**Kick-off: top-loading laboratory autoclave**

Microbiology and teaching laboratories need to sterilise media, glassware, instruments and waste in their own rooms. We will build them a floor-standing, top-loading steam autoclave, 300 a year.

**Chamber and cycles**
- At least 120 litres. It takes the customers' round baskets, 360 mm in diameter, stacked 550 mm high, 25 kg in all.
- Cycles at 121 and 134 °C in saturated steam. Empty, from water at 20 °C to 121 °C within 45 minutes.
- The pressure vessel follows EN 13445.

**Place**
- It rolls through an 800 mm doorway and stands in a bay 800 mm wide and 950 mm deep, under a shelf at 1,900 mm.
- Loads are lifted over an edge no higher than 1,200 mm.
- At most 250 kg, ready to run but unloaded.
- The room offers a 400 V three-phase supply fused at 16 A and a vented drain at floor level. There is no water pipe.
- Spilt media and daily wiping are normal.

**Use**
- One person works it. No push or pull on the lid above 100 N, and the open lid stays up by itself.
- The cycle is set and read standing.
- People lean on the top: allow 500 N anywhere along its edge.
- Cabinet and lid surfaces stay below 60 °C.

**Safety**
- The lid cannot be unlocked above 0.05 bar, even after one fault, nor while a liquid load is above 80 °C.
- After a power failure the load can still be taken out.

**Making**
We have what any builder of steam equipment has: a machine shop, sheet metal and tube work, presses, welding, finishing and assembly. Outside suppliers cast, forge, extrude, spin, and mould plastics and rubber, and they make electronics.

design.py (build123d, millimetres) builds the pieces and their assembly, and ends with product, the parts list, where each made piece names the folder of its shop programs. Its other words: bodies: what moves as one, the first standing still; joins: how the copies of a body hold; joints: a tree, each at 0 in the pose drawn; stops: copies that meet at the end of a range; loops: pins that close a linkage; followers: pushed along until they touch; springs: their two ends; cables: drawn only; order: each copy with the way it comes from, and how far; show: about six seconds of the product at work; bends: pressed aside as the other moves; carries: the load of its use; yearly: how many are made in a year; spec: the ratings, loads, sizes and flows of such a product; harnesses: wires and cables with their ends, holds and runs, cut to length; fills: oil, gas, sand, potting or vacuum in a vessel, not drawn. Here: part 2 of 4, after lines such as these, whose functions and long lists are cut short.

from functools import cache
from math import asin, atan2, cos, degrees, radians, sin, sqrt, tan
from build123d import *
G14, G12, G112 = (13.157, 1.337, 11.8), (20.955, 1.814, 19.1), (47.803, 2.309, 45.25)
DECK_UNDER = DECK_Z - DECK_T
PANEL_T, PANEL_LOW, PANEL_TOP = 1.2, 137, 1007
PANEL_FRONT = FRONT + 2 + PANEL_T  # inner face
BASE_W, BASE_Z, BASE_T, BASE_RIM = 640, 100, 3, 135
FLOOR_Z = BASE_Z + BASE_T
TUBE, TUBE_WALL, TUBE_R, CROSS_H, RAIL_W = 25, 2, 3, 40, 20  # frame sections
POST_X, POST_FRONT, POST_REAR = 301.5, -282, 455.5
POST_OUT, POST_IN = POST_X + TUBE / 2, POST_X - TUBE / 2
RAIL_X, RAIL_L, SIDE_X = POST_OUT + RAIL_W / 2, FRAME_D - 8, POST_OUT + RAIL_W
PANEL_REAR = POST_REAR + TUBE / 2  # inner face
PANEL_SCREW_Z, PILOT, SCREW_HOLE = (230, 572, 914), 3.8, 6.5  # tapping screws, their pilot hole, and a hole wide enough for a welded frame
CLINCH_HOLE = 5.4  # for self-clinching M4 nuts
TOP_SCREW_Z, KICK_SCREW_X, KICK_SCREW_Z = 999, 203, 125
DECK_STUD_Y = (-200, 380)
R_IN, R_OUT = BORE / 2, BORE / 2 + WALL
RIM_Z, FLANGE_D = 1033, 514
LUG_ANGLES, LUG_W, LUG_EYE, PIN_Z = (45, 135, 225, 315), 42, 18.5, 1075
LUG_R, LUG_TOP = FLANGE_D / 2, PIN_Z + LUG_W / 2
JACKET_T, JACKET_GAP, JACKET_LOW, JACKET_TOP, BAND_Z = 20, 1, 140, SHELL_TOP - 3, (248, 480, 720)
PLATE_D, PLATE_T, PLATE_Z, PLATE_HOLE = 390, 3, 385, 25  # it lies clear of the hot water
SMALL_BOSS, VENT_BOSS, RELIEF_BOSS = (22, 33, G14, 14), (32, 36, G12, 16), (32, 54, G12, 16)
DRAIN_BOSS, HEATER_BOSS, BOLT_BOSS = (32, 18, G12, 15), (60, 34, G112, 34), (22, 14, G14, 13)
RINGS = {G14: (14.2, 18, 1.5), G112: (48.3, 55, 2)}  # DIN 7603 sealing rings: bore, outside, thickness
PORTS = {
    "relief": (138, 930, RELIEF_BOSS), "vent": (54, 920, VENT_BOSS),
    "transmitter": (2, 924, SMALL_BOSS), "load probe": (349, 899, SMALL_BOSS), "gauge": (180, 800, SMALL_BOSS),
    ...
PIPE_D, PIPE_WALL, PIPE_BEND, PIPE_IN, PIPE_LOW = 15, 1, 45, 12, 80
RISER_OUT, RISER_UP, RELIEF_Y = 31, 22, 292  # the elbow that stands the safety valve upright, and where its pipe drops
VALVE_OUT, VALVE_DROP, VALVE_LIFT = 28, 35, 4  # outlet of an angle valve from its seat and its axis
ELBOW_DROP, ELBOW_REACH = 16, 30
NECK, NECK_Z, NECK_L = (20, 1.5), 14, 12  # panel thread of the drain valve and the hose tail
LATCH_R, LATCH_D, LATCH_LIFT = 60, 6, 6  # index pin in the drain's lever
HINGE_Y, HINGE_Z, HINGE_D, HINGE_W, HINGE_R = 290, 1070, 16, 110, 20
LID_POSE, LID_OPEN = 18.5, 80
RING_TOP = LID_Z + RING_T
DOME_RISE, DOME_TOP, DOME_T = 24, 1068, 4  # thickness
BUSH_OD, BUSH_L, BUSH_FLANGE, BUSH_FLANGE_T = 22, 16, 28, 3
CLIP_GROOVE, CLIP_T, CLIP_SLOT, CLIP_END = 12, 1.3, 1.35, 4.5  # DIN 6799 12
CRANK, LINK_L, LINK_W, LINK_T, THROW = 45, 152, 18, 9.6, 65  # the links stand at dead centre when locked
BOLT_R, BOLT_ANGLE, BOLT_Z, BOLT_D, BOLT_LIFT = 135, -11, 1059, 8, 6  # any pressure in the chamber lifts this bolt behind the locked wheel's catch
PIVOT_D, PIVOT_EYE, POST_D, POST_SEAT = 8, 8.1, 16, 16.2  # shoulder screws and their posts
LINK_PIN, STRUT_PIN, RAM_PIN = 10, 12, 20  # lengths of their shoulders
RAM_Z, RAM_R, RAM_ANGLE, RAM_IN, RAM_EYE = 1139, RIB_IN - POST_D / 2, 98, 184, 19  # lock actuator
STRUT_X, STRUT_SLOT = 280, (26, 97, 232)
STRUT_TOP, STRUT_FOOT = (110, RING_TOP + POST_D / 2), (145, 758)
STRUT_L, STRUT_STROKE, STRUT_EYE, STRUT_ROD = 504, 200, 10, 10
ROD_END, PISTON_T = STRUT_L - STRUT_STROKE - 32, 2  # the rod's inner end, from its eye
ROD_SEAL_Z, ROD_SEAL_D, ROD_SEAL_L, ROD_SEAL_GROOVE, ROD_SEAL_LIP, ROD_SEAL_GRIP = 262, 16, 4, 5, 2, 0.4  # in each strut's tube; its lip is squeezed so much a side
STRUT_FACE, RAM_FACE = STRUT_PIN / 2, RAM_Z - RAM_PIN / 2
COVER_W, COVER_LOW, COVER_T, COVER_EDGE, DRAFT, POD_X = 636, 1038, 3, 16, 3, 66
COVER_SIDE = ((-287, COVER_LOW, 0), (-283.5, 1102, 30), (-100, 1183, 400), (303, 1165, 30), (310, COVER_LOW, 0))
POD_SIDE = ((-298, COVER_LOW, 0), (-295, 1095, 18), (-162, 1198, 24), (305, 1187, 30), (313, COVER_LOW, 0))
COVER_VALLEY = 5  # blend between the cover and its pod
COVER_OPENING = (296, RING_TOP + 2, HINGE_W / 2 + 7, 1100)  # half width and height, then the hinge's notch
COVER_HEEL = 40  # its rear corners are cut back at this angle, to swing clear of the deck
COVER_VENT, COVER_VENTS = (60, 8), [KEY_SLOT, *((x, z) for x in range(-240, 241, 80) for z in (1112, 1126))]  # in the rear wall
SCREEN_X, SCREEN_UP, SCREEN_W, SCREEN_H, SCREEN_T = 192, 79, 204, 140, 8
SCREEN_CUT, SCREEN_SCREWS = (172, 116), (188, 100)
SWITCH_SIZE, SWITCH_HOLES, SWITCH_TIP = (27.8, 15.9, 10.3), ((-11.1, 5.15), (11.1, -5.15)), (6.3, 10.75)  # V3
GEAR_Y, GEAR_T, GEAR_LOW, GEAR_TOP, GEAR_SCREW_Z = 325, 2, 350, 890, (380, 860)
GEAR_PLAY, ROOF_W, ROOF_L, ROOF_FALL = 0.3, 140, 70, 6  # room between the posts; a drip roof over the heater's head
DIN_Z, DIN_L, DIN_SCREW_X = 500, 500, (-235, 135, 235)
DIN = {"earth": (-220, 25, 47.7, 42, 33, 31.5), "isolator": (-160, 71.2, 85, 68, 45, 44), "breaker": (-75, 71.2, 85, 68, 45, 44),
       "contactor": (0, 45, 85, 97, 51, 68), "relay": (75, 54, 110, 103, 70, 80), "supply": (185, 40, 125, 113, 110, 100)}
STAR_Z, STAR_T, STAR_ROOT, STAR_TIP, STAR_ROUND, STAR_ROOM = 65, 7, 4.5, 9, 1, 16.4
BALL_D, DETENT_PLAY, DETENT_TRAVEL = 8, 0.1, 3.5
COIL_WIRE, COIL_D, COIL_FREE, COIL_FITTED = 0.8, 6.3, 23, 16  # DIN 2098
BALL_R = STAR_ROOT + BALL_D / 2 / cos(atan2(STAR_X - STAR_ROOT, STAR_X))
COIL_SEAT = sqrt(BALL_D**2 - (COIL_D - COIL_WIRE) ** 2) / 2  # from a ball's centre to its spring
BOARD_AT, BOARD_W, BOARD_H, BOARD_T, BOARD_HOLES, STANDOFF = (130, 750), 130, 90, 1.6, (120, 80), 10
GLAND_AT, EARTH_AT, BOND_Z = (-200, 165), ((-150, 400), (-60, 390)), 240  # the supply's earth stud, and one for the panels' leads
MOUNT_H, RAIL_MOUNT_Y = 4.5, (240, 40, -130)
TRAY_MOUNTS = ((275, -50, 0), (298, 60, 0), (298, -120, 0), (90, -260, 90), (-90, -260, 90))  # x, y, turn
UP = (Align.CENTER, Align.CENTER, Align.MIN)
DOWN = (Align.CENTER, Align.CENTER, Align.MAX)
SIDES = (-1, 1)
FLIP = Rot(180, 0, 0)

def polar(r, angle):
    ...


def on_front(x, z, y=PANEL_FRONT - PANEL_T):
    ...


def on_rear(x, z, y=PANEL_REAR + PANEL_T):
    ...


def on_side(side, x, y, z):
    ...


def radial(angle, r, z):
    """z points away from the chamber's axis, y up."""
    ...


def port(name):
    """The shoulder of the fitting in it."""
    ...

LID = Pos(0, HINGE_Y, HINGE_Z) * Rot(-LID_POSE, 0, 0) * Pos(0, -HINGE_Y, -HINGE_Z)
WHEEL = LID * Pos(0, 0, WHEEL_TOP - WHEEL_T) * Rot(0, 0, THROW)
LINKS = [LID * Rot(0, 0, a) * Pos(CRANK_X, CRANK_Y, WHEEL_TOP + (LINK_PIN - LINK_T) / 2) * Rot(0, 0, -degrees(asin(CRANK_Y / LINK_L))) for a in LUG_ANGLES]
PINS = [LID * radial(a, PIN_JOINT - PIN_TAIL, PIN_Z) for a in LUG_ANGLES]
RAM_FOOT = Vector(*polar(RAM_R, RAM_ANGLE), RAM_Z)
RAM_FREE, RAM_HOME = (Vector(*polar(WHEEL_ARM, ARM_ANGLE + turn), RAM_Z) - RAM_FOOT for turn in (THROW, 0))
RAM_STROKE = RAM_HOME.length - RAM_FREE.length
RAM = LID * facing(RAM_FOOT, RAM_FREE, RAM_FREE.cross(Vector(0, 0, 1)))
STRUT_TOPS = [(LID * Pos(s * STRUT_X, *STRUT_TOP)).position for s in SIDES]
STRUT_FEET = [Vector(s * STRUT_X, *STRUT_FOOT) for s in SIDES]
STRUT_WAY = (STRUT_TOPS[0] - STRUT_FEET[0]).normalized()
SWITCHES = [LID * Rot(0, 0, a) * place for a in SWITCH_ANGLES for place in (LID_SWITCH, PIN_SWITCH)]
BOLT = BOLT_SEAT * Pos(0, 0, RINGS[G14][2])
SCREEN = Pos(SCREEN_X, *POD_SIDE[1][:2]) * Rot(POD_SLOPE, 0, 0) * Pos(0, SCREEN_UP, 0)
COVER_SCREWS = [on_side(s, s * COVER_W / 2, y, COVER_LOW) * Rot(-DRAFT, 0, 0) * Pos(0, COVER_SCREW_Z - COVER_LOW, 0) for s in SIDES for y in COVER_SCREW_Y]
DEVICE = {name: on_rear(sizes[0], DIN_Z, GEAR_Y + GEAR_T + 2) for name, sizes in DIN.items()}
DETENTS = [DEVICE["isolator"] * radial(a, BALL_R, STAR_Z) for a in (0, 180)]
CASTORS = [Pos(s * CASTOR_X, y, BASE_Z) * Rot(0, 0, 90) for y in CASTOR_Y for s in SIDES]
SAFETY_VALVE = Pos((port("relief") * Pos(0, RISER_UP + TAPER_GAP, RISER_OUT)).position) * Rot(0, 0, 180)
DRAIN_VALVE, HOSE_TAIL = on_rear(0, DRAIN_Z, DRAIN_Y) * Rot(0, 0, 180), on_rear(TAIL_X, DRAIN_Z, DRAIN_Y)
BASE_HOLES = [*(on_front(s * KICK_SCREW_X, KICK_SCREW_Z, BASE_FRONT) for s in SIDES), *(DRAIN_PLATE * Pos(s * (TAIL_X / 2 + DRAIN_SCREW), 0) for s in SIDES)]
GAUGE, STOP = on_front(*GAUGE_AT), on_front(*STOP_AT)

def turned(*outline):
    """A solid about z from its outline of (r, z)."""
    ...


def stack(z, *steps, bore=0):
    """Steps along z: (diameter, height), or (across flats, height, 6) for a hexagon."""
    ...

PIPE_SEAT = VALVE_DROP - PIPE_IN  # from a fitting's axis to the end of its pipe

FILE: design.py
def cover_body(side, left, inset, below):
    """A drafted, round-edged body from a side outline, so far inside the cover's outer face."""
    lean, edge = tan(radians(DRAFT)), inset / cos(radians(DRAFT))
    ends = [(y + (y - side[k][0]) * 50 / (side[k][1] - z), z - 50) for (y, z, _), k in ((side[-1], -2), (side[0], 1))]
    with BuildPart() as body:
        with BuildSketch(Plane.YZ) as outline:
            Polygon(*ends, *(p[:2] for p in side[1:-1]), align=None)
            for y, z, r in side[1:-1]:
                fillet(outline.vertices().sort_by_distance((y, z, 0))[0], r)
            if inset:
                offset(amount=-inset, kind=Kind.INTERSECTION)
        extrude(amount=COVER_W, both=True)
        with BuildSketch(Plane.XZ):
            a, b = left + edge, COVER_W / 2 - edge
            Polygon(*((x - s * up * lean, COVER_LOW + up) for x, s, up in ((a, -1, -below), (b, 1, -below), (b, 1, 200), (a, -1, 200))), align=None)
        extrude(amount=COVER_W, both=True, mode=Mode.INTERSECT)
        flanks = body.faces().filter_by(lambda f: abs(f.normal_at().X) > 0.9)
        fillet([e for e in flanks.edges() if e.center().Z > COVER_LOW + 1], COVER_EDGE - inset)
    return body.part


def cover_form(inset, below=0):
    with BuildPart() as form:
        add(cover_body(COVER_SIDE, -COVER_W / 2, inset, below))
        add(cover_body(POD_SIDE, POD_X, inset, below))
        valley = [e for e in form.edges(Select.NEW) if e.center().Z > COVER_LOW + 1 and abs(e.center().X - POD_X) < COVER_EDGE]
        fillet(valley, COVER_VALLEY + inset)
    return form.part


def cover_opening():
    """The rear wall's cut-out, as (x, z)."""
    x, z, notch_x, notch_z = COVER_OPENING
    half = [(x, COVER_LOW - 10), (x, z), (notch_x, z), (notch_x, notch_z)]
    return half + [(-u, v) for u, v in reversed(half)]


def make_cover():
    with BuildPart() as cover:
        add(cover_form(0))
        add(cover_form(COVER_T), mode=Mode.SUBTRACT)
        with BuildSketch(Plane.XZ.offset(-HINGE_Y)) as opening:
            Polygon(*cover_opening(), align=None)
            fillet(opening.vertices().filter_by(lambda v: v.Y > COVER_LOW), 3)
            with Locations(*COVER_VENTS):
                RectangleRounded(*COVER_VENT, 3)
        extrude(amount=-30, mode=Mode.SUBTRACT)
        split(bisect_by=Plane(Pos(0, HINGE_Y, COVER_LOW) * Rot(COVER_HEEL, 0, 0)))
        with BuildSketch(Plane(SCREEN)):
            RectangleRounded(*SCREEN_CUT, 3)
            with GridLocations(*SCREEN_SCREWS, 2, 2):
                Circle(4.5 / 2)
        extrude(amount=2 * COVER_T, both=True, mode=Mode.SUBTRACT)
        with Locations(*COVER_SCREWS):
            Hole(4.5 / 2, 10)
    return cover.part


# Standard parts

def make_button_screw(d, length):  # ISO 7380
    head_r, head_h, key = {3: (2.85, 1.65, 2), 4: (3.8, 2.2, 2.5), 5: (4.75, 2.75, 3)}[d]
    with BuildPart() as screw:
        with BuildSketch(Plane.XZ):
            with BuildLine():
                Polyline((0.4 * head_r, head_h), (0, head_h), (0, -length), (d / 2, -length), (d / 2, 0), (head_r, 0), (head_r, 0.15 * head_h))
                RadiusArc((head_r, 0.15 * head_h), (0.4 * head_r, head_h), -1.2 * head_r)
            make_face()
        revolve()
        add(stack(0.4 * head_h, (key, head_h, 6)), mode=Mode.SUBTRACT)
    return screw.part


def make_tapping_screw():  # pan head, 4.8 x 13
    with BuildPart() as screw:
        add(turned((0, -13), (0.5, -13), (2.4, -9.2), (2.4, 0), (4.55, 0), (4.55, 2.3), (3.05, 4), (0, 4)))
        with Locations((0, 0, 4)), PolarLocations(0, 2, angular_range=180):
            Box(4.8, 1, 2, align=DOWN, mode=Mode.SUBTRACT)
    return screw.part


def make_flange_nut(d):  # DIN 6923
    flange, edge, flats, height = {6: (14.2, 1.1, 10, 6), 8: (17.9, 1.2, 13, 8), 12: (26, 1.8, 18, 12)}[d]
    return stack(0, (flange, edge), (flats, height - edge, 6), bore=d)


def make_earth_nut():  # ISO 4032 M6
    return stack(0, (10, 5.2, 6), bore=6)


def make_switch_nut():  # ISO 10511 M3
    return stack(0, (5.5, 2.4, 6), (5.2, 1.6), bore=3)


def make_sealing_ring(size):
    bore, outside, t = RINGS[size]
    return stack(0, (outside, t), bore=bore)


def make_lock_washer():  # DIN 6797 A 6.4
    return stack(0, (11, 0.7), bore=6.4)


def make_shoulder_screw(length):  # ISO 7379, 8 mm shoulder on M6
    with BuildPart() as screw:
        add(stack(-11, (6, 11), (PIVOT_D, length), (13, 5.5)))
        add(stack(length + 2.2, (4, 4, 6)), mode=Mode.SUBTRACT)
    return screw.part


def make_e_clip():  # DIN 6799 12
    with BuildPart() as clip:
        with BuildSketch():
            Circle(23 / 2)
            Circle(CLIP_GROOVE / 2, mode=Mode.SUBTRACT)
            Rectangle(23, 10.4, align=(Align.MIN, Align.CENTER), mode=Mode.SUBTRACT)
        extrude(amount=CLIP_T)
    return clip.part


def make_bush():  # its body presses into an H7 seat
    with BuildPart() as bush:
        add(stack(-BUSH_L + BUSH_FLANGE_T, (BUSH_OD + 0.06, BUSH_L - BUSH_FLANGE_T), (BUSH_FLANGE, BUSH_FLANGE_T), bore=HINGE_D))
        chamfer(bush.edges().filter_by(GeomType.CIRCLE).group_by(SortBy.RADIUS)[0], 0.5)
    return bush.part


def make_weld_stud(d, length):  # ISO 13918 PT
    return stack(0, (9 if d == 8 else d + 1.5, 1), (d, length - 1))


def make_grommet(hole, bore, t):
    return stack(-t - 2, (hole + 1.2, 2), (hole, t), (hole + 5, 2), bore=bore)


def make_tie_mount():
    with BuildPart() as mount:
        Box(19, 19, 1.2, align=UP)
        Box(10, 10, MOUNT_H, align=UP)
        with Locations((0, 0, 1.2)):
            Box(10, 5, 2, align=UP, mode=Mode.SUBTRACT)
    return mount.part


def make_panel_nut():
    return stack(NECK_Z + BASE_T, (24, 5, 6), bore=NECK[0])


def make_load_probe():
    return stack(0, (6, 40), (4, 145))


def make_clinch_nut():
    return stack(-0.9, (CLINCH_HOLE, 0.9), (7.9, 2), bore=4)


def make_standoff():
    return stack(0, (4.2, STANDOFF), bore=3)


def make_band():
    return stack(-6, (2 * (R_OUT + JACKET_T) + 1, 12), bore=2 * (R_OUT + JACKET_T))


def make_gland():
    with BuildPart() as gland:
        add(stack(-11, (25, 11), (30, 7, 6), (25, 5), (30, 12, 6), (24, 6), bore=13))
    return gland.part


def make_gland_nut():
    return stack(-BASE_T - 6, (32, 6, 6), bore=25)


# Bought units

CASTOR_TRAIL, CASTOR_WHEEL = 30, 75
CASTOR_AXLE = Location((CASTOR_TRAIL, 0, CASTOR_WHEEL / 2 - BASE_Z), (90, 0, 0))


def make_castor_head():
    return stack(-10, (17, 2), (12, 3), (44, 5), (12, 25))


def make_castor_fork():
    with BuildPart() as fork:
        with BuildSketch(Plane.XZ):
            with Locations((0, -6.5)):
                Rectangle(36, 2.5)
            with Locations((CASTOR_TRAIL, CASTOR_WHEEL / 2 - BASE_Z)):
                Circle(10)
            make_hull()
        extrude(amount=21, both=True)
        with Locations((0, 0, -7.75)):
            Box(120, 36, BASE_Z, align=DOWN, mode=Mode.SUBTRACT)
            Cylinder(22, 2.5, align=UP)
        with BuildSketch(Plane.XZ):
            Polygon((-15, -7.75), (-18, -7.75), (-24, -26), (-48, -32), (-48, -35), (-21, -28), align=None)
        extrude(amount=18, both=True)
        with Locations(CASTOR_AXLE):
            Cylinder(4, 48)
        Cylinder(6.1, 20, mode=Mode.SUBTRACT)
    return fork.part


def make_castor_wheel():
    with BuildPart() as wheel:
        Cylinder(CASTOR_WHEEL / 2, 32)
        fillet(wheel.edges().filter_by(GeomType.CIRCLE), 5)
        Cylinder(9, 35.6)
        Hole(4.1)
    return wheel.part


def strut_eye(neck):
    """The pin lies along x and the strut along z."""
    with BuildPart() as eye:
        with BuildSketch(Plane.YZ):
            Circle(8)
            Rectangle(12, neck, align=(Align.CENTER, Align.MIN))
            Circle(PIVOT_EYE / 2, mode=Mode.SUBTRACT)
        extrude(amount=STRUT_EYE / 2, both=True)
    return eye.part


def make_strut_eye():
    return strut_eye(24)


def make_strut_tube():
    with BuildPart() as tube:
        add(stack(24, (22, 253)))
        fillet(tube.edges().filter_by(GeomType.CIRCLE), 3)
        add(stack(30, (STRUT_ROD + 0.2, 247)), mode=Mode.SUBTRACT)
        add(stack(ROD_SEAL_Z + ROD_SEAL_L - ROD_SEAL_GROOVE, (ROD_SEAL_D, ROD_SEAL_GROOVE)), mode=Mode.SUBTRACT)
    return tube.part


def make_strut_seal():  # its lip is drawn free, inside the rod's diameter
    lip, heel, ramp = STRUT_ROD / 2 - ROD_SEAL_GRIP, STRUT_ROD / 2 + 0.5, (ROD_SEAL_L - ROD_SEAL_LIP) / 2
    return turned((heel, 0), (ROD_SEAL_D / 2, 0), (ROD_SEAL_D / 2, ROD_SEAL_L), (heel, ROD_SEAL_L), (lip, ROD_SEAL_L - ramp), (lip, ramp))


def make_strut_rod():
    with BuildPart() as rod:
        add(strut_eye(24))
        add(stack(24, (STRUT_ROD, ROD_END - 24)))
    return rod.part


def make_strut_piston():  # no wider than the rod
    return stack(ROD_END, (STRUT_ROD, PISTON_T))


def make_actuator():  # its rear pin lies along y, and the rod points to z
    with BuildPart() as housing:
        with BuildSketch(Plane.XY.offset(14)):
            SlotCenterPoint((-19, 0), (0, 0), 44)
        extrude(amount=30)
        add(stack(44, (33, RAM_IN - 75), (36, 14)))
        with Locations((-38, 0, 44)):
            Cylinder(17, 58, align=UP)
        with Locations((-38, 0, 0)):  # socket for the hand key
            add(stack(14, (5, 8, 6)), mode=Mode.SUBTRACT)
        with BuildSketch(Plane.XZ):
            Circle(10)
            Rectangle(20, 14, align=(Align.CENTER, Align.MIN))
            Circle(PIVOT_D / 2 + 0.1, mode=Mode.SUBTRACT)
        extrude(amount=RAM_EYE / 2, both=True)
        add(stack(42, (RAM_EYE + 0.3, RAM_IN)), mode=Mode.SUBTRACT)
    return housing.part


def make_actuator_rod():
    with BuildPart() as rod:
        add(stack(44 - RAM_IN, (RAM_EYE, RAM_IN - 34)))
        with Locations(Rot(90, 0, 0)):
            Hole(PIVOT_D / 2 + 0.1)
    return rod.part


def make_switch():
    with BuildPart() as switch:
        with BuildSketch():
            RectangleRounded(*SWITCH_SIZE[:2], 2.5)
            with Locations(*SWITCH_HOLES):
                Circle(3.1 / 2, mode=Mode.SUBTRACT)
        extrude(amount=SWITCH_SIZE[2])
        with Locations((*SWITCH_TIP, SWITCH_SIZE[2] / 2)):
            Box(3, 16.4, 4.2, mode=Mode.SUBTRACT)
    return switch.part


def make_switch_plunger():
    with BuildPart() as plunger:
        with Locations((SWITCH_TIP[0], SWITCH_TIP[1] - 3, SWITCH_SIZE[2] / 2)):
            Box(2.8, 6, 4)
    return plunger.part


FASCIA = (14, 0, 168, 124)  # middle and size of the dark front
GLASS = (-2, 0, 116, 87)


def make_screen_housing():
    with BuildPart() as housing:
        with BuildSketch():
            RectangleRounded(SCREEN_W, SCREEN_H, 5)
        extrude(amount=SCREEN_T)
        chamfer(housing.edges().group_by(Axis.Z)[-1], 2)
        with BuildSketch():
            RectangleRounded(SCREEN_CUT[0] - 2, SCREEN_CUT[1] - 2, 4)
        extrude(amount=-30)
        with Locations((*FASCIA[:2], SCREEN_T)):
            Box(*FASCIA[2:], 1, align=DOWN, mode=Mode.SUBTRACT)
        with GridLocations(*SCREEN_SCREWS, 2, 2):
            Hole(4 / 2, 6)
    return housing.part


def make_screen_fascia():
    with BuildPart() as fascia:
        with Locations((*FASCIA[:2], SCREEN_T)):
            Box(*FASCIA[2:], 1, align=DOWN)
        with Locations((*GLASS[:2], SCREEN_T)):
            Box(*GLASS[2:], 1, align=DOWN, mode=Mode.SUBTRACT)
    return fascia.part


def make_screen_glass():
    with BuildPart() as glass:
        with Locations((*GLASS[:2], SCREEN_T)):
            Box(*GLASS[2:], 1, align=DOWN)
    return glass.part


def make_gauge_case():
    with BuildPart() as case:
        add(stack(-35, (100, 35), (111, 9)))
        fillet(case.edges().group_by(Axis.Z)[-1], 5)
        add(stack(-3, (97, 12)), mode=Mode.SUBTRACT)
        add(stack(-55, (14, 20, 6)))
        with Locations(on_side(-1, 0, 0, -48)):
            Cylinder(6, 25, align=UP)
    return case.part


def make_gauge_clamp():
    return stack(-PANEL_T - 8, (112, 8), bore=100)


def make_gauge_dial():
    with BuildPart() as dial:
        add(stack(-3, (97, 1), (2, 3)))
        with Locations((0, 0, -2)):
            with PolarLocations(42, 31, -45, 270, endpoint=True):
                Box(4, 0.6, 0.6, mode=Mode.SUBTRACT)
            with PolarLocations(40, 7, -45, 270, endpoint=True):
                Box(8, 1.2, 0.6, mode=Mode.SUBTRACT)
    return dial.part


def make_gauge_pointer():
    with BuildPart() as pointer:
        with BuildSketch():
            Polygon((-40, 0.5), (-40, -0.5), (12, -2.5), (12, 2.5), align=None)
            with Locations((0, 0), (13, 0)):
                Circle(4.5)
            Circle(1.05, mode=Mode.SUBTRACT)
        extrude(amount=1)
    return pointer.part


def make_gauge_window():
    return stack(4, (97, 3))


def make_stop_legend():
    return stack(0, (56, 1), bore=22.3)


def make_stop_body():
    with BuildPart() as body:
        add(stack(-13, (22, 14), (29.5, 11)))
        add(stack(2, (18.2, 10)), mode=Mode.SUBTRACT)
    return body.part


def make_stop_head():
    with BuildPart() as head:
        add(stack(7, (18, 13), (40, 16)))
        fillet(head.edges().group_by(Axis.Z)[-1], 6)
    return head.part


def make_stop_contacts():
    with BuildPart() as contacts:
        add(stack(-13, (29, 13 - PANEL_T), bore=22))
        with Locations((0, 0, -13)):
            Box(30, 38, 34, align=DOWN)
    return contacts.part


def angle_valve(*bonnet):
    """Inlet R1/2 along z, outlet toward -y for 15 mm pipe; the disc lies on a seat below the outlet."""
    with BuildPart() as body:
        add(stack(-14, (G12[0], 14), (27, 10, 6), (32, 32), *bonnet))
        with Locations(on_front(0, VALVE_OUT, 0)):
            add(stack(0, (20, VALVE_DROP - 14), (24, 14, 6)))
            add(stack(0, (13, VALVE_DROP - PIPE_IN), (PIPE_D, PIPE_IN)), mode=Mode.SUBTRACT)
        add(stack(-14, (13, 30), (24, 22), (6.2, 16)), mode=Mode.SUBTRACT)
    return body.part


def make_safety_valve():
    return angle_valve((24, 16), (20, 8))


def make_vent_valve():
    return angle_valve((22, 6, 6), (38, 36), (14, 5, 6))


def make_valve_disc():
    return stack(16, (17, 3), (6, 31))


def make_elbow():
    with BuildPart() as elbow:
        add(stack(-ELBOW_DROP - 12, (24, ELBOW_DROP + 6), (24, 6, 6), (G12[0], 14)))
        with Locations(on_rear(0, -ELBOW_DROP, 0)):
            add(stack(0, (20, ELBOW_REACH - 14), (24, 14, 6)))
            add(stack(0, (13, ELBOW_REACH - PIPE_IN), (PIPE_D, PIPE_IN)), mode=Mode.SUBTRACT)
        add(stack(-ELBOW_DROP - 8, (14, 50)), mode=Mode.SUBTRACT)
    return elbow.part


def make_relief_elbow():
    with BuildPart() as elbow:
        add(stack(-14, (G12[0], 14), (24, 6, 6), (27, RISER_OUT + 7.5)))
        with Locations(on_rear(0, RISER_OUT, 0)):
            add(stack(0, (26, RISER_UP)))
            add(stack(0, (13, RISER_UP - 14), (G12[0], 14)), mode=Mode.SUBTRACT)
        add(stack(-14, (14, RISER_OUT + 22)), mode=Mode.SUBTRACT)
    return elbow.part


def panel_fitting():
    """Takes 15 mm pipes from -z and from +x; its threaded neck goes through the drain plate."""
    with BuildPart() as body:
        add(stack(-VALVE_DROP, (24, 14, 6), (27, VALVE_DROP - 14 + NECK_Z), (NECK[0], NECK_L)))
        with Locations(on_side(1, 0, 0, 0)):
            add(stack(0, (20, VALVE_DROP - 14), (24, 14, 6)))
        with Locations(on_side(1, 0, 0, 0), FLIP):
            add(stack(0, (13, PIPE_SEAT), (PIPE_D, PIPE_IN)), mode=Mode.SUBTRACT)
        Sphere(11.05, mode=Mode.SUBTRACT)
    return body.part


def make_hose_tail():
    with BuildPart() as tail:
        add(panel_fitting())
        add(stack(NECK_Z + NECK_L, (14, 6)))
        Hole(8 / 2)
    return tail.part


def make_drain_valve():
    with BuildPart() as body:
        add(panel_fitting())
        Hole(8.1 / 2)
    return body.part


LEVER_Z, LEVER_T = NECK_Z + NECK_L + 1, 4
LEVER_TOP = LEVER_Z + LEVER_T


def make_drain_ball():  # drawn shut
    with BuildPart() as ball:
        Sphere(11)
        add(stack(0, (8, LEVER_Z), (6, LEVER_T, 4)))
        add(stack(-12, (13, 19)), mode=Mode.SUBTRACT)
        with Locations((0, 0, LEVER_TOP)):
            Hole(4 / 2, 11)
        with Locations(on_rear(0, 0, 0)):
            add(stack(0, (12, 12)), mode=Mode.SUBTRACT)
    return ball.part


def make_drain_lever():
    with BuildPart() as lever:
        with BuildSketch(Plane.XY.offset(LEVER_Z)):
            SlotCenterPoint((40, 0), (0, 0), 16)
            RegularPolygon(3, 4, major_radius=False, mode=Mode.SUBTRACT)
        extrude(amount=LEVER_T)
        with Locations((LATCH_R, 0, LEVER_Z)):
            Cylinder(7, 7, align=DOWN)
            Hole((LATCH_D + 0.1) / 2)
    return lever.part


def make_drain_latch():  # sprung into the drain plate; it must be pulled before the lever turns
    return stack(NECK_Z - 1, (LATCH_D, LEVER_TOP - NECK_Z + 1), (10, 4), (18, 5))


def make_heater():  # three hairpins on a G1 1/2 plug, with a cut-out in the terminal head
    with BuildPart() as heater:
        add(stack(-20, (G112[0], 20), (60, 14, 6), (84, 62)))
        for angle in (0, 120, 240):
            a, b = (Vector(*polar(16, angle + s * 35), -20) for s in SIDES)
            with BuildLine() as path:
                FilletPolyline(a, a - (0, 0, 400), b - (0, 0, 400), b, radius=8.5)
            with BuildSketch(Plane(a)):
                Circle(4)
            sweep(path=path.wire())
    return heater.part


def sensor(*steps, sheath=()):
    """A G1/4 body with its sheath inside the chamber."""
    return stack(-12 - sum(h for _, h in sheath), *sheath, (G14[0], 12), *steps)


def make_temperature_probe():
    return sensor((17, 8, 6), (10, 14), sheath=[(6, 40)])


def make_electrode():  # its sleeve reaches well out of the boss
    return sensor((17, 8, 6), (11, 16), sheath=[(4, 25), (9, 40)])


def make_transmitter():
    return sensor((22, 8, 6), (12, 10), (22, 32))


def make_pressure_switch():
    return sensor((24, 8, 6), (27, 36))


def make_bolt_housing():  # its diaphragm and spring are not drawn
    with BuildPart() as housing:
        add(sensor((19, 4, 6), (36, 9)))
        add(stack(-12, (4, 3), (BOLT_D + 0.1, 22)), mode=Mode.SUBTRACT)
    return housing.part


def make_pressure_bolt():
    return stack(-9, (BOLT_D, 22.5))


def make_check_valve():
    return sensor((19, 22, 6), (14, 8))


def make_probe_gland():
    return sensor((17, 8, 6), (13, 4), (17, 10, 6), sheath=[(11, 24)])


def make_gauge_elbow():
    with BuildPart() as elbow:
        add(sensor((17, 8, 6), (14, 20)))
        with Locations(on_front(0, 20, 0)):
            Cylinder(6, 22, align=UP)
    return elbow.part


def make_din_rail():  # TS 35 x 7.5
    with BuildPart() as rail:
        with BuildSketch(Plane.YZ):
            Polygon((13.5, 0), (13.5, 6.5), (17.5, 6.5), (17.5, 7.5), (12.5, 7.5), (12.5, 1), (0, 1), (0, 0), align=None)
            mirror(about=Plane.YZ)
        extrude(amount=DIN_L / 2, both=True)
        with Locations(*((-x, 0) for x in DIN_SCREW_X)):
            Hole(5.5 / 2)
    return rail.part


def make_device(name):
    _, width, height, depth, nose, shoulder = DIN[name]
    with BuildPart() as device:
        Box(width, height, shoulder + 5.5, align=UP)
        Box(width, nose, depth + 5.5, align=UP)
        Box(width, 34, 5.5, align=UP, mode=Mode.SUBTRACT)
        with Locations((0, 0, 4.3)):
            Box(width, 35.2, 1.2, align=UP, mode=Mode.SUBTRACT)
        if name == "isolator":
            add(stack(depth - 10, (8.2, 20)), mode=Mode.SUBTRACT)
            with Locations((0, 0, STAR_Z)):
                Cylinder(STAR_ROOM / 2, STAR_T + 2 * DETENT_PLAY, mode=Mode.SUBTRACT)
                Cylinder((BALL_D + DETENT_PLAY) / 2, 2 * (BALL_R + COIL_SEAT + COIL_FITTED), rotation=(0, 90, 0), mode=Mode.SUBTRACT)
    return device.part


KNOB_Z = PANEL_REAR - GEAR_Y - GEAR_T - 6


def make_isolator_knob():
    with BuildPart() as knob:
        add(stack(DIN["isolator"][3] - 10, (8, KNOB_Z - DIN["isolator"][3] + 10), (44, 10)))
        with BuildSketch(Plane.XY.offset(KNOB_Z + 10)):
            SlotOverall(42, 10, rotation=90)
        extrude(amount=18)
        with BuildSketch(Plane.XY.offset(STAR_Z)) as star:
            Polygon(*(polar(r, 45 * k) for k, r in enumerate(4 * (STAR_ROOT, STAR_TIP))), align=None)
            fillet(star.vertices().sort_by_distance((0, 0, 0))[4:], STAR_ROUND)
        extrude(amount=STAR_T / 2, both=True)
    return knob.part


def make_isolator_ball():
    with BuildPart() as ball:
        Sphere(BALL_D / 2)
    return ball.part


def make_isolator_spring():
    return stack(0, (COIL_D + COIL_WIRE, COIL_FITTED), bore=COIL_D - COIL_WIRE)


# The product

ST316, ST304, S235 = "stainless steel 316L", "stainless steel 304", "mild steel S235"
WHITE, STAINLESS = "#f2f2f0 paint", "stainless steel"


def made(material, finish, *names, **more):
    return {name: {"folder": name.lower().replace(" ", "_"), "material": material, "finish": finish, **more} for name in names}


def unit(bought, material, finish, grams, *threads):
    return {"bought": bought, "material": material, "finish": finish, "grams": grams, "threads": list(threads)}


def thread(male, size, start, end, x=0, y=0):
    return {"male": male, "d": size[0], "pitch": size[1], "from": [x, y, start], "to": [x, y, end]}


def tapped(name, sizes):
    return made(ST316, STAINLESS, name, threads=[thread(False, sizes[2], 0, -sizes[3])])


def copies(name, count, first=1):
    return [f"{name}-{k}" for k in range(first, first + count)]


def at(place, *point):
    """Where a point of a placed piece lies."""
    return list((place * Pos(*point or (0, 0, 0))).position)


def way(place, *direction):
    return list(Vector(at(place, *direction or (0, 0, 1))) - place.position)


def joint(name, kind, on, place, axis=(0, 0, 1), **more):
    return {"name": name, "type": kind, "on": on, "moves": name, "at": at(place), "axis": way(place, *axis), **more}


def put(names, way_in=None, travel=40, **more):
    return {"put": [names] if isinstance(names, str) else names, **({"from": list(way_in), "travel": travel} if way_in else {}), **more}


def each(name, places, travel=40, first=1):
    """One step a copy, each along its own z."""
    return [put(f"{name}-{k}", way(place), travel) for k, place in enumerate(places, first)]


def group(name, *steps):
    return {"group": name, "steps": list(steps)}


def earthed(panel):
    """The steps that give a panel its earth stud."""  # the nut is tightened later, on its lead
    k = BONDED[panel]
    return put(panel), *(put(f"Earth {part}-{k}", way(EARTH_STUDS[k - 1])) for part in ("stud", "washer", "nut"))


SMALL_PORTS = [name for name, sizes in PORTS.items() if sizes[2] == SMALL_BOSS]
FITTED = {"Transmitter-1": "transmitter", "Probe gland-1": "load probe", "Gauge elbow-1": "gauge", "Electrode-1": "low water", "Electrode-2": "full water",
          "Temperature probe-1": "control", "Temperature probe-2": "record", "Pressure switch-1": "switch", "Check valve-1": "vacuum"}
G14_MALE, G12_MALE, SHOULDER = thread(True, G14, 0, -12), thread(True, G12, 0, -14), thread(True, (6, 1), 0, -11)
CASTOR = "swivel castor 75 x 32, stem M12 x 25, brake, 150 kg"  # someone may lean on a corner of the deck
STRUT = "gas spring with eyes 10/22, stroke 200, length 504, 250 to 338 N"  # charged so that the unlocked 36 kg lid rises by itself far enough to grip, and stays open
ACTUATOR = "electric linear actuator 24 V, 500 N, 15 mm/s, stroke 75, 85 C, self-locking, with end switches and a socket for a hand key"
SWITCH = "sealed snap-action microswitch V3, plunger, 5 A 250 V, with leads, 125 C"
PANEL = "touch panel 5.7 inch, 24 V 6 W, RS-485"
DIAL = "panel pressure gauge 100, -1 to 5 bar, back entry with elbow for 6 mm tube"
BUTTON = "mushroom emergency stop with legend disc, 22 mm hole, twist release, 1 NC"
RELIEF = "angle safety valve R1/2 taper x 15 mm, set 2.7 bar, steam, with lifting cap"
VENT = "angle solenoid valve 2/2 R1/2 taper x 15 mm, 6 mm seat, 24 V 10 W, open at rest, steam 150 C"
DRAIN = "angle ball valve 15 mm compression, panel mount, lever with sprung index pin, steam 180 C"
INTERLOCK = "diaphragm pressure bolt G1/4, out at 0.03 bar, spring return, stroke 6, steam 150 C"
ISOLATOR = f"rail isolator 4-pole 32 A 400 V, with shaft and knob, detent springs of free length {COIL_FREE}, 14 to 20 N"  # its contacts and end stops are not drawn
GLAND = "nylon cable gland M25 x 1.5 for 13 mm cable, with locknut"
CASING, SWITCHGEAR = "PA6-GF30 V0", "light grey plastic"

PIECES = {
    **made(S235, WHITE, "Base", "Base rail", "Front post", "Rear post", "Cross rail", "Top rail", "Strut rail", "Rail post", "Castor pad"),
    **made("steel DC01", WHITE, "Front panel", "Rear panel", "Side panel", "Kick plate"),
    **made("galvanised steel DX51D", "zinc steel", "Gear plate"),
    **made("aluminium 5052-H32", "aluminium", "Rating plate"),
    **made(ST304, STAINLESS, "Deck", "Slot collar", "Lid tray", "Switch bracket", "Tray lug", "Link", "Lock wheel", "Wheel boss", "Leg", "Drain plate", "Lid post", "Ring post", "Wheel post"),
    **made(ST316, STAINLESS, "Shell", "Bottom", "Flange", "Lug", "Hinge base", "Hinge cheek", "Plate rest", "Load plate", "Lid ring", "Lid rib", "Dome", "Hinge arm", "Pin guide", "Spindle"),
    **tapped("Small boss", SMALL_BOSS), **tapped("Vent boss", VENT_BOSS), **tapped("Relief boss", RELIEF_BOSS), **tapped("Drain boss", DRAIN_BOSS), **tapped("Heater boss", HEATER_BOSS),
    **tapped("Bolt boss", BOLT_BOSS),
    **made("stainless steel 17-4PH", STAINLESS, "Locking pin", "Hinge pin"),
    **made(ST316, STAINLESS, "Relief pipe", "Vent pipe", "Drain pipe", "Link pipe"),
    **made("silicone", "#9fd8a8 rubber", "Gasket"), **made("silicone", "grey rubber", "Deck seal"),
    **made("felt", "#d8d2b8 felt", "Jacket", "Blanket", "Lid jacket"),
    **made("ABS", "#dedcc8 plastic", "Cover"),
    **made("FR4", "green plastic", "Control board"),
    "Panel screw": {"bought": "TAPPING 4.8x13", "finish": STAINLESS}, "Tray screw": {"bought": "ISO7380 M5x8", "finish": STAINLESS},
    "Cover screw": {"bought": "ISO7380 M4x8", "finish": STAINLESS}, "Switch screw": {"bought": "ISO7380 M3x20"}, "Board screw": {"bought": "ISO7380 M3x6"},
    "Base screw": {"bought": "ISO7380 M4x8", "finish": STAINLESS}, "Switch nut": {"bought": "ISO10511 M3"}, "Earth nut": {"bought": "ISO4032 M6"},
    **{name: unit(f"serrated flange nut M{d}, class 8, zinc plated, DIN 6923", "steel, class 8", "zinc steel", grams, thread(False, (d, pitch), 0, d))
       for name, d, pitch, grams in (("Deck nut", 6, 1, 3.8), ("Leg nut", 8, 1.25, 7.9), ("Castor nut", 12, 1.75, 22))},
    "Leg stud": unit("weld stud M8 x 20, ISO 13918 PT", S235, "copper plated steel", 7, thread(True, (8, 1.25), 2, 20)),
    "E-clip": {"bought": "DIN6799 12"}, "Clinch nut": {"bought": "CLINCH M4"}, "Standoff": {"bought": "STANDOFF M3x10"},
    "Link screw": unit("shoulder screw 8 x 10, M6, ISO 7379, with locking patch", "alloy steel 12.9", "zinc steel", 11, SHOULDER),
    "Strut screw": unit("shoulder screw 8 x 12, M6, ISO 7379, with locking patch", "alloy steel 12.9", "zinc steel", 12, SHOULDER),
    "Actuator screw": unit("shoulder screw 8 x 20, M6, ISO 7379, with locking patch", "alloy steel 12.9", "zinc steel", 15, SHOULDER),
    "Bush": unit("flanged sintered bush 16 x 22 x 16, flange 28 x 3, dry-lubricated", "sintered bronze", "bronze", 25),
    "Deck stud": unit("weld stud M6 x 40, ISO 13918 PT, stainless", ST304, STAINLESS, 9, thread(True, (6, 1), 2, 40)),
    "Earth stud": unit("weld stud M6 x 16, ISO 13918 PT", S235, "copper plated steel", 4, thread(True, (6, 1), 2, 16)),
    "Earth washer": unit("toothed lock washer M6, DIN 6797 A", "spring steel", "zinc steel", 0.3),
    "Small sealing ring": unit("flat sealing ring DIN 7603 14 x 18 x 1.5, copper", "copper, annealed", "copper", 1.3),
    "Heater sealing ring": unit("flat sealing ring DIN 7603 48 x 55 x 2, copper", "copper, annealed", "copper", 10),
    "Loom grommet": unit("snap-in rubber bushing 25 x 19, 2 mm panel", "rubber", "black rubber", 3),
    "Deck grommet": unit("snap-in rubber membrane bushing 16, 1.5 mm panel, closes round a cable of 4 to 7 mm", "rubber", "black rubber", 2),  # its membrane is not drawn
    "Tie mount": unit("self-adhesive cable tie mount 19 x 19", "PA6", "white plastic", 0.7),
    "Hose tail": unit("compression tee 15 x 15 mm with a bulkhead hose tail 13", ST316, STAINLESS, 170, thread(True, NECK, NECK_Z, NECK_Z + NECK_L)),
    "Panel nut": unit("locknut M20 x 1.5, stainless", ST304, STAINLESS, 8, thread(False, NECK, NECK_Z + BASE_T, NECK_Z + BASE_T + 5)),
    "Load probe": unit("load probe Pt100 four-wire, 4 x 145, on a silicone lead", ST316, STAINLESS, 20),
    "Band": {**unit("stainless lagging band 12 x 0.5", ST304, STAINLESS, 75), "flexible": True},
    "Gland": unit(GLAND, "PA6", "light grey plastic", 19, thread(True, (25, 1.5), 0, -11)),
    "Gland nut": unit(GLAND, "PA6", "light grey plastic", 3, thread(False, (25, 1.5), -BASE_T, -BASE_T - 6)),
    "Castor head": unit(CASTOR, "zinc steel", "zinc steel", 69, thread(True, (12, 1.75), 0, 25)),
    "Castor fork": unit(CASTOR, "zinc steel", "zinc steel", 185), "Castor wheel": unit(CASTOR, "PA6", "light grey plastic", 130),
    "Gas spring tube": unit(STRUT, S235, "black paint", 195), "Gas spring eye": unit(STRUT, "zinc steel", "zinc steel", 15), "Gas spring rod": unit(STRUT, "steel C45", "blackened steel", 175),
    "Gas spring piston": unit(STRUT, "zinc steel", "zinc steel", 1.2), "Rod seal": unit(STRUT, "rubber NBR", "black rubber", 0.6),
    "Actuator": unit(ACTUATOR, "aluminium", "aluminium", 720), "Actuator rod": unit(ACTUATOR, ST304, "chrome", 240),
    "Microswitch": unit(SWITCH, "PBT-GF30", "black plastic", 7), "Microswitch plunger": unit(SWITCH, "PBT-GF30", "red plastic", 0.1),
    "Screen housing": unit(PANEL, "PC-ABS V0", "#ecece6 plastic", 600, *(thread(False, (4, 0.7), 0, 6, s * SCREEN_SCREWS[0] / 2, t * SCREEN_SCREWS[1] / 2) for s in SIDES for t in SIDES)),
    "Screen fascia": unit(PANEL, "PC", "#77787a plastic", 12), "Screen glass": unit(PANEL, "glass", "#b4b6b2 plastic", 25),
    "Gauge case": unit(DIAL, ST304, "chrome", 420, thread(True, (100, 2), 0, -12)), "Gauge clamp": unit(DIAL, ST304, STAINLESS, 40, thread(False, (100, 2), -PANEL_T, -PANEL_T - 8)),
    "Gauge dial": unit(DIAL, "aluminium", "#e4e6ee paint", 20),
    "Gauge pointer": unit(DIAL, "aluminium", "black paint", 0.6), "Gauge window": unit(DIAL, "glass", "clear", 55),
    "Stop legend": unit(BUTTON, "PC", "#e8c838 plastic", 2), "Stop body": unit(BUTTON, "PA6", "#e8c838 plastic", 14, thread(True, (22, 1.5), 0, -13)),
    "Stop head": unit(BUTTON, "PA6", "#c8323c plastic", 14), "Stop contacts": unit(BUTTON, "PA6", "grey plastic", 32, thread(False, (22, 1.5), -PANEL_T, -13)),
    "Safety valve": unit(RELIEF, ST316, STAINLESS, 330, G12_MALE), "Safety valve disc": unit(RELIEF, ST316, STAINLESS, 12),
    "Vent valve": unit(VENT, ST316, "black paint", 480, G12_MALE), "Vent valve disc": unit(VENT, ST316, STAINLESS, 12),
    "Drain valve": unit(DRAIN, ST316, STAINLESS, 175, thread(True, NECK, NECK_Z, NECK_Z + NECK_L)), "Drain ball": unit(DRAIN, ST316, STAINLESS, 30, thread(False, (4, 0.7), LEVER_TOP, LEVER_TOP - 11)),
    "Drain lever": unit(DRAIN, ST316, "red paint", 50), "Drain latch": unit(DRAIN, ST316, STAINLESS, 16), "Lever screw": {"bought": "ISO7380 M4x8", "finish": STAINLESS},
    "Bolt housing": unit(INTERLOCK, ST316, STAINLESS, 75, G14_MALE), "Pressure bolt": unit(INTERLOCK, ST316, STAINLESS, 9),

    "Relief elbow": unit("street elbow R1/2 taper x Rp1/2", ST316, STAINLESS, 130, G12_MALE,
                         {"male": False, "d": G12[0], "pitch": G12[1], "from": [0, RISER_UP, RISER_OUT], "to": [0, RISER_UP - 14, RISER_OUT]}),
    "Drain elbow": unit("compression elbow R1/2 taper x 15 mm", ST316, STAINLESS, 140, thread(True, G12, 0, 14)),
    "Gauge elbow": unit("compression elbow G1/4 x 6 mm", ST316, STAINLESS, 55, G14_MALE),
    "Heater": unit("screw-plug immersion heater G1 1/2, 400 V 3-phase 7500 W, with hand-reset thermal cut-out", ST316, STAINLESS, 2200, thread(True, G112, 0, -20)),
    "Temperature probe": unit("temperature probe Pt100 four-wire, 6 x 52, G1/4, cable", ST316, STAINLESS, 45, G14_MALE),
    "Electrode": unit("water level electrode G1/4, PTFE sleeve, cable", ST316, STAINLESS, 45, G14_MALE),
    "Transmitter": unit("pressure transmitter G1/4, -1 to 5 bar, 4-20 mA, cooling neck for steam, cable", ST316, STAINLESS, 90, G14_MALE),
    "Pressure switch": unit("pressure switch G1/4, opens at 0.02 bar, bears 6 bar, 24 V 3 A, steam, cable", ST316, STAINLESS, 110, G14_MALE),
    "Check valve": unit("anti-vacuum check valve G1/4", ST316, STAINLESS, 60, G14_MALE),
    "Probe gland": unit("compression gland G1/4 with silicone bung, for a Pt100 load probe", ST316, STAINLESS, 45, G14_MALE),
    "DIN rail": unit("DIN rail TS 35 x 7.5, 500 long", "zinc steel", "zinc steel", 180),
    "Earth terminal": unit("rail earth terminal 4 mm2, four ways", CASING, "#9ab83a plastic", 25),
    "Isolator": unit(ISOLATOR, CASING, SWITCHGEAR, 260), "Isolator knob": unit(ISOLATOR, CASING, "red plastic", 40),
    "Isolator ball": unit(ISOLATOR, "bearing steel 100Cr6", "chrome", 2.1), "Isolator spring": unit(ISOLATOR, "spring steel", "zinc steel", 0.8),
    "Breaker": unit("circuit breaker 4-pole C16 400 V", CASING, SWITCHGEAR, 400),
    "Contactor": unit("contactor 3-pole 25 A, coil 24 V DC", CASING, SWITCHGEAR, 254),
    "Solid state relay": unit("solid state relay 3-phase 20 A 400 V on its heat sink, control 24 V DC", "aluminium", "black paint", 650),
    "Power supply": unit("rail power supply 24 V 5 A 120 W", CASING, SWITCHGEAR, 432),
}
DEVICES = {"Earth terminal-1": "earth", "Isolator-1": "isolator", "Breaker-1": "breaker", "Contactor-1": "contactor", "Solid state relay-1": "relay", "Power supply-1": "supply"}

# Places of screws and posts
FRONT_RETURN_SCREWS = [on_front(s * POST_X, z, POST_FRONT - TUBE / 2 - PANEL_T) for s in SIDES for z in PANEL_SCREW_Z]
FRONT_SCREW = on_front(0, TOP_SCREW_Z)
BASE_SCREWS = [hole * Pos(0, 0, t) for hole, t in zip(BASE_HOLES, (PANEL_T, PANEL_T, BASE_T, BASE_T))]
REAR_SCREWS = [on_rear(0, TOP_SCREW_Z), *(on_rear(s * POST_X, z) for s in SIDES for z in PANEL_SCREW_Z)]
GEAR_SCREWS = [on_side(-s, s * (POST_IN - GEAR_PLAY - GEAR_T), POST_REAR, z) for s in SIDES for z in GEAR_SCREW_Z]
RAIL_SCREWS = [on_rear(x, DIN_Z, GEAR_Y + GEAR_T + 1) for x in DIN_SCREW_X]
DECK_STUDS = [Pos(s * RAIL_X, y, DECK_UNDER) * FLIP for s in SIDES for y in DECK_STUD_Y]
SCREEN_FIXINGS = [LID * SCREEN * p * Pos(0, 0, -COVER_T) * FLIP for p in GridLocations(*SCREEN_SCREWS, 2, 2)]
SWITCH_SCREWS = [place * Pos(*hole) * face for place, face in zip(SWITCHES, 2 * (FLIP, Pos(0, 0, SWITCH_SIZE[2]))) for hole in SWITCH_HOLES]
LID_POSTS = [LID * on_side(s, s * (STRUT_X - STRUT_FACE), *STRUT_TOP) for s in SIDES]
RAIL_POSTS = [on_side(-s, s * (STRUT_X + STRUT_FACE), *STRUT_FOOT) for s in SIDES]
RAM_POSTS = [LID * Pos(RAM_FOOT + reach) * Pos(0, 0, -RAM_PIN / 2) for reach in (Vector(), RAM_FREE)]
LINK_SCREWS = [link * Pos(x, 0, (LINK_T - LINK_PIN) / 2) for x in (0, LINK_L) for link in LINKS]
BONDED = {"Side panel-1": 3, "Side panel-2": 4, "Front panel-1": 5, "Rear panel-1": 6}
EARTH_STUDS = [*(Pos(*p, FLOOR_Z) for p in EARTH_AT), *(on_side(-s, s * SIDE_X, EARTH_AT[1][1], BOND_Z) for s in SIDES),
               on_rear(EARTH_AT[1][0], BOND_Z, PANEL_FRONT), on_front(EARTH_AT[1][0], BOND_Z, PANEL_REAR)]
EARTH_RINGS, WASHER_TOP = (2, 4, 1, 1, 1, 1), 1.7  # ring terminals on each stud, and the height that they lie at
SPINDLE_AT = LID * Pos(0, 0, DOME_TOP)
MOUNTS = [*(on_side(-1, POST_OUT, y, STRUT_FOOT[1]) * Rot(0, 0, 90) for y in RAIL_MOUNT_Y), *(LID * Pos(x, y, RING_TOP) * Rot(0, 0, turn) for x, y, turn in TRAY_MOUNTS)]
PROBE = Pos(327, -312, 361) * FLIP
PROBE_LEAD = [(at(port("load probe"), 0, 0, -36), way(port("load probe"), 0, 0, -1)), ((125, -135, 985), (-0.3, -0.3, 1)), ((128, -205, 1056), (0.3, -1, 0)), ((192, -302, 1036), (0.6, -0.7, -0.4)),
              ((262, -314, 893), (0.4, 0, -1)), ((307, -312, 746), (0.15, 0, -1))]
LUGS = [radial(a, LUG_R, PIN_Z) for a in LUG_ANGLES]
X, Y, Z, LID_UP = (1, 0, 0), (0, 1, 0), (0, 0, 1), way(LID)
BACK_X, BACK_Y, BACK_Z, LID_DOWN = (-1, 0, 0), (0, -1, 0), (0, 0, -1), way(LID * FLIP)
SHUT, OPEN, PLATE_LIFT = -LID_POSE, LID_OPEN - LID_POSE, RIM_Z - PLATE_Z - PLATE_T
SWITCH_PATHS = [[[way(place, 0, 0, aside), way(LID, 0, 0, 70)] for aside in (23, -10)] for place in SWITCHES[1::2]]  # of the switches and of their nuts
FOUR, TWO = range(1, 5), (1, 2)
SENSED = {"left shut": "Lug-3", "left locked": "Locking pin-3", "right shut": "Lug-4", "right locked": "Locking pin-4"}  # what presses each switch

LID_FITTINGS = [*copies("Hinge arm", 2), *copies("Tray lug", 6), *copies("Lid post", 2), "Ring post-1"]
LID_WELDED = ["Dome-1", *copies("Pin guide", 4), *copies("Lid rib", 4), *LID_FITTINGS]
BODIES = {
    "frame": ["Base-1"],
    "lid": ["Lid ring-1", *LID_WELDED, "Spindle-1", "Bolt boss-1", "Small sealing ring-10", "Bolt housing-1", "Blanket-1", "Lid jacket-1", "Bush-1", "Bush-2", "E-clip-3",
            "Lid tray-1", *copies("Switch bracket", 2), *copies("Tie mount", 5, 4), *copies("Microswitch", 4), *copies("Switch screw", 8), *copies("Switch nut", 8),
            *copies("Tray screw", 6), *copies("Clinch nut", 4), *copies("Cover screw", 8), "Cover-1", "Screen housing-1", "Screen fascia-1", "Screen glass-1", "Actuator screw-1", *copies("Strut screw", 2)],
    "wheel": ["Lock wheel-1", "Wheel boss-1", "Wheel post-1", "Bush-3", "Bush-4", "Actuator screw-2", *copies("Link screw", 4)], "bolt": ["Pressure bolt-1"],
    "actuator": ["Actuator-1"], "lock": ["Actuator rod-1"],
    **{f"link {k}": [f"Link-{k}"] for k in FOUR}, **{f"pin {k}": [f"Locking pin-{k}", f"Link screw-{k + 4}"] for k in FOUR},
    **{f"strut rod {k}": [f"Gas spring rod-{k}", f"Gas spring piston-{k}"] for k in TWO}, **{f"strut tube {k}": [f"Gas spring tube-{k}", f"Gas spring eye-{k}", f"Rod seal-{k}"] for k in TWO},
    **{f"detent {k}": [f"Isolator ball-{k}"] for k in TWO},
    **{name: [f"Microswitch plunger-{k}"] for k, name in enumerate(SENSED, 1)},
    "stop": ["Stop head-1"], "pointer": ["Gauge pointer-1"], "isolator": ["Isolator knob-1"], "drain": ["Drain ball-1", "Drain lever-1", "Lever screw-1"], "drain latch": ["Drain latch-1"],
    "relief": ["Safety valve disc-1"], "vent": ["Vent valve disc-1"], "plate": ["Load plate-1"], "probe": ["Load probe-1"],
    **{f"swivel {k}": [f"Castor fork-{k}"] for k in FOUR}, **{f"castor {k}": [f"Castor wheel-{k}"] for k in FOUR},
}
JOINTS = [
    joint("lid", "hinge", "frame", Pos(0, HINGE_Y, HINGE_Z), BACK_X, range=[SHUT, OPEN], holds_by=["Gas spring tube-1", "Gas spring rod-1"]),
    joint("actuator", "hinge", "lid", RAM_POSTS[0]),
    joint("lock", "slide", "actuator", RAM, range=[0, RAM_STROKE], after={"lid": SHUT}, holds_by=["Actuator-1", "Actuator rod-1"]),
    joint("wheel", "hinge", "lid", WHEEL, BACK_Z),
    joint("bolt", "slide", "lid", BOLT, range=[0, BOLT_LIFT], after={"lid": SHUT, "lock": RAM_STROKE}, holds_by="load"),
    *(joint(f"link {k}", "hinge", "wheel", LINKS[k - 1]) for k in FOUR),
    *(joint(f"pin {k}", "slide", "lid", PINS[k - 1]) for k in FOUR),
    *(joint(f"strut rod {k}", "hinge", "frame", Pos(STRUT_FEET[k - 1]), X) for k in TWO),
    *(joint(f"strut tube {k}", "slide", f"strut rod {k}", Pos(STRUT_FEET[k - 1]), STRUT_WAY) for k in TWO),
    *(joint(name, "slide", "lid", place * Pos(*SWITCH_TIP, SWITCH_SIZE[2] / 2), BACK_Y, range=[0, 2.2]) for name, place in zip(SENSED, SWITCHES)),
    joint("stop", "slide", "frame", STOP, BACK_Z, range=[0, 5]),
    joint("pointer", "hinge", "frame", GAUGE, BACK_Z, range=[-45, 225], holds_by="load"),
    joint("isolator", "hinge", "frame", DEVICE["isolator"], BACK_Z, range=[0, 90], holds_by=["Isolator ball-1", "Isolator knob-1"]),
    *(joint(f"detent {k}", "slide", "frame", DETENTS[k - 1], range=[0, DETENT_TRAVEL]) for k in TWO),
    joint("drain", "hinge", "frame", DRAIN_VALVE, BACK_Z, range=[0, 90], after={"drain latch": LATCH_LIFT}, holds_by=["Drain latch-1", "Drain plate-1"]),
    joint("drain latch", "slide", "drain", DRAIN_VALVE * Pos(LATCH_R, 0), range=[0, LATCH_LIFT]),
    joint("relief", "slide", "frame", SAFETY_VALVE, range=[0, VALVE_LIFT], holds_by="load"),
    joint("vent", "slide", "frame", port("vent"), BACK_Z, range=[0, VALVE_LIFT]),
    joint("plate", "slide", "frame", Pos(0, 0, PLATE_Z), range=[0, PLATE_LIFT], loose=True, after={"lid": OPEN}),
    joint("probe", "ball", "frame", PROBE, slack=True),
    *(joint(f"swivel {k}", "hinge", "frame", CASTORS[k - 1]) for k in FOUR),
    *(joint(f"castor {k}", "hinge", f"swivel {k}", CASTORS[k - 1] * CASTOR_AXLE) for k in FOUR),
]
LOOPS = [
    {"between": ["lock", "wheel"], "at": at(RAM_POSTS[1]), "axis": LID_UP},
    *({"between": [f"link {k}", f"pin {k}"], "at": at(LINKS[k - 1], LINK_L, 0, 0), "axis": LID_UP} for k in FOUR),
    *({"between": [f"strut tube {k}", "lid"], "at": list(STRUT_TOPS[k - 1]), "axis": X} for k in TWO),
]
POSTS = [*copies("Front post", 2), *copies("Rear post", 2)]
WELDS = {
    "Base-1": [*POSTS, *copies("Base rail", 2), *copies("Castor pad", 4), *copies("Earth stud", 2)],
    **{f"Base rail-{k}": [f"Castor pad-{k}", f"Castor pad-{k + 2}", *copies("Leg stud", 2, 2 * k - 1)] for k in TWO},
    **{panel: [f"Earth stud-{k}"] for panel, k in BONDED.items()},
    **{f"Front post-{k}": ["Cross rail-1", f"Top rail-{k}", f"Strut rail-{k}"] for k in TWO},
    **{f"Rear post-{k}": ["Cross rail-2", f"Top rail-{k}", f"Strut rail-{k}"] for k in TWO},
    **{f"Strut rail-{k}": [f"Rail post-{k}"] for k in TWO},
    "Shell-1": ["Bottom-1", "Flange-1", *copies("Small boss", 9), "Vent boss-1", "Relief boss-1", "Heater boss-1", *copies("Plate rest", 3), *copies("Leg", 4)],
    "Bottom-1": ["Drain boss-1"], "Flange-1": [*copies("Lug", 4), "Hinge base-1"], "Hinge base-1": copies("Hinge cheek", 2),
    "Lid ring-1": LID_WELDED, "Dome-1": ["Spindle-1", "Bolt boss-1"], "Lock wheel-1": ["Wheel post-1", "Wheel boss-1"], "Deck-1": [*copies("Deck stud", 4), *copies("Slot collar", 2)],
    **{f"Pin guide-{k}": [f"Lid rib-{k}", f"Lid rib-{k - 1 or 4}"] for k in FOUR}, "Lid rib-1": [*copies("Hinge arm", 2), "Ring post-1"],
    "Lid tray-1": copies("Switch bracket", 2), "Kick plate-1": ["Front panel-1"],  # spot welds
}
JOINS = [
    *([other, piece, "weld"] for piece, others in WELDS.items() for other in others),
    ["Bush-1", "Hinge arm-1", "press"], ["Bush-2", "Hinge arm-2", "press"], ["Bush-3", "Lock wheel-1", "press"], ["Bush-3", "Wheel boss-1", "press"],
    ["Bush-4", "Wheel boss-1", "press"], ["Gasket-1", "Flange-1", "press"],
    *([f"Clinch nut-{k}", "Lid tray-1", "press"] for k in FOUR), *([f"Clinch nut-{k + 4}", "Base-1", "press"] for k in FOUR),
    *([post, "Gear plate-1", "press"] for post in copies("Standoff", 4)),
    ["Relief pipe-1", "Safety valve-1", "crimp"], ["Vent pipe-1", "Vent valve-1", "crimp"], ["Vent pipe-1", "Hose tail-1", "crimp"],  # nuts and olives
    ["Drain pipe-1", "Drain elbow-1", "crimp"], ["Drain pipe-1", "Drain valve-1", "crimp"], ["Link pipe-1", "Drain valve-1", "crimp"], ["Link pipe-1", "Hose tail-1", "crimp"],  # nuts and olives
    *([band, "Jacket-1", "tie"] for band in copies("Band", 3)),  # each band closes in a buckle
    *([felt, rib, "glue"] for felt in ("Blanket-1", "Lid jacket-1") for rib in copies("Lid rib", 4)), ["Deck seal-1", "Deck-1", "glue"],  # silicone adhesive, good for 250 C
    ["Rating plate-1", "Front panel-1", "glue"], *([mount, "Strut rail-2", "glue"] for mount in copies("Tie mount", 3)), *([mount, "Lid tray-1", "glue"] for mount in copies("Tie mount", 5, 4)),
    *([device, "DIN rail-1", "snap"] for device in DEVICES), ["Loom grommet-1", "Gear plate-1", "snap"], *([ring, "Deck-1", "snap"] for ring in copies("Deck grommet", 2)),
    # Parts of the gauge and the screen, which come joined as sold
    ["Gauge dial-1", "Gauge case-1", "crimp"], ["Gauge window-1", "Gauge case-1", "crimp"], ["Screen fascia-1", "Screen housing-1", "glue"], ["Screen glass-1", "Screen housing-1", "glue"],
]
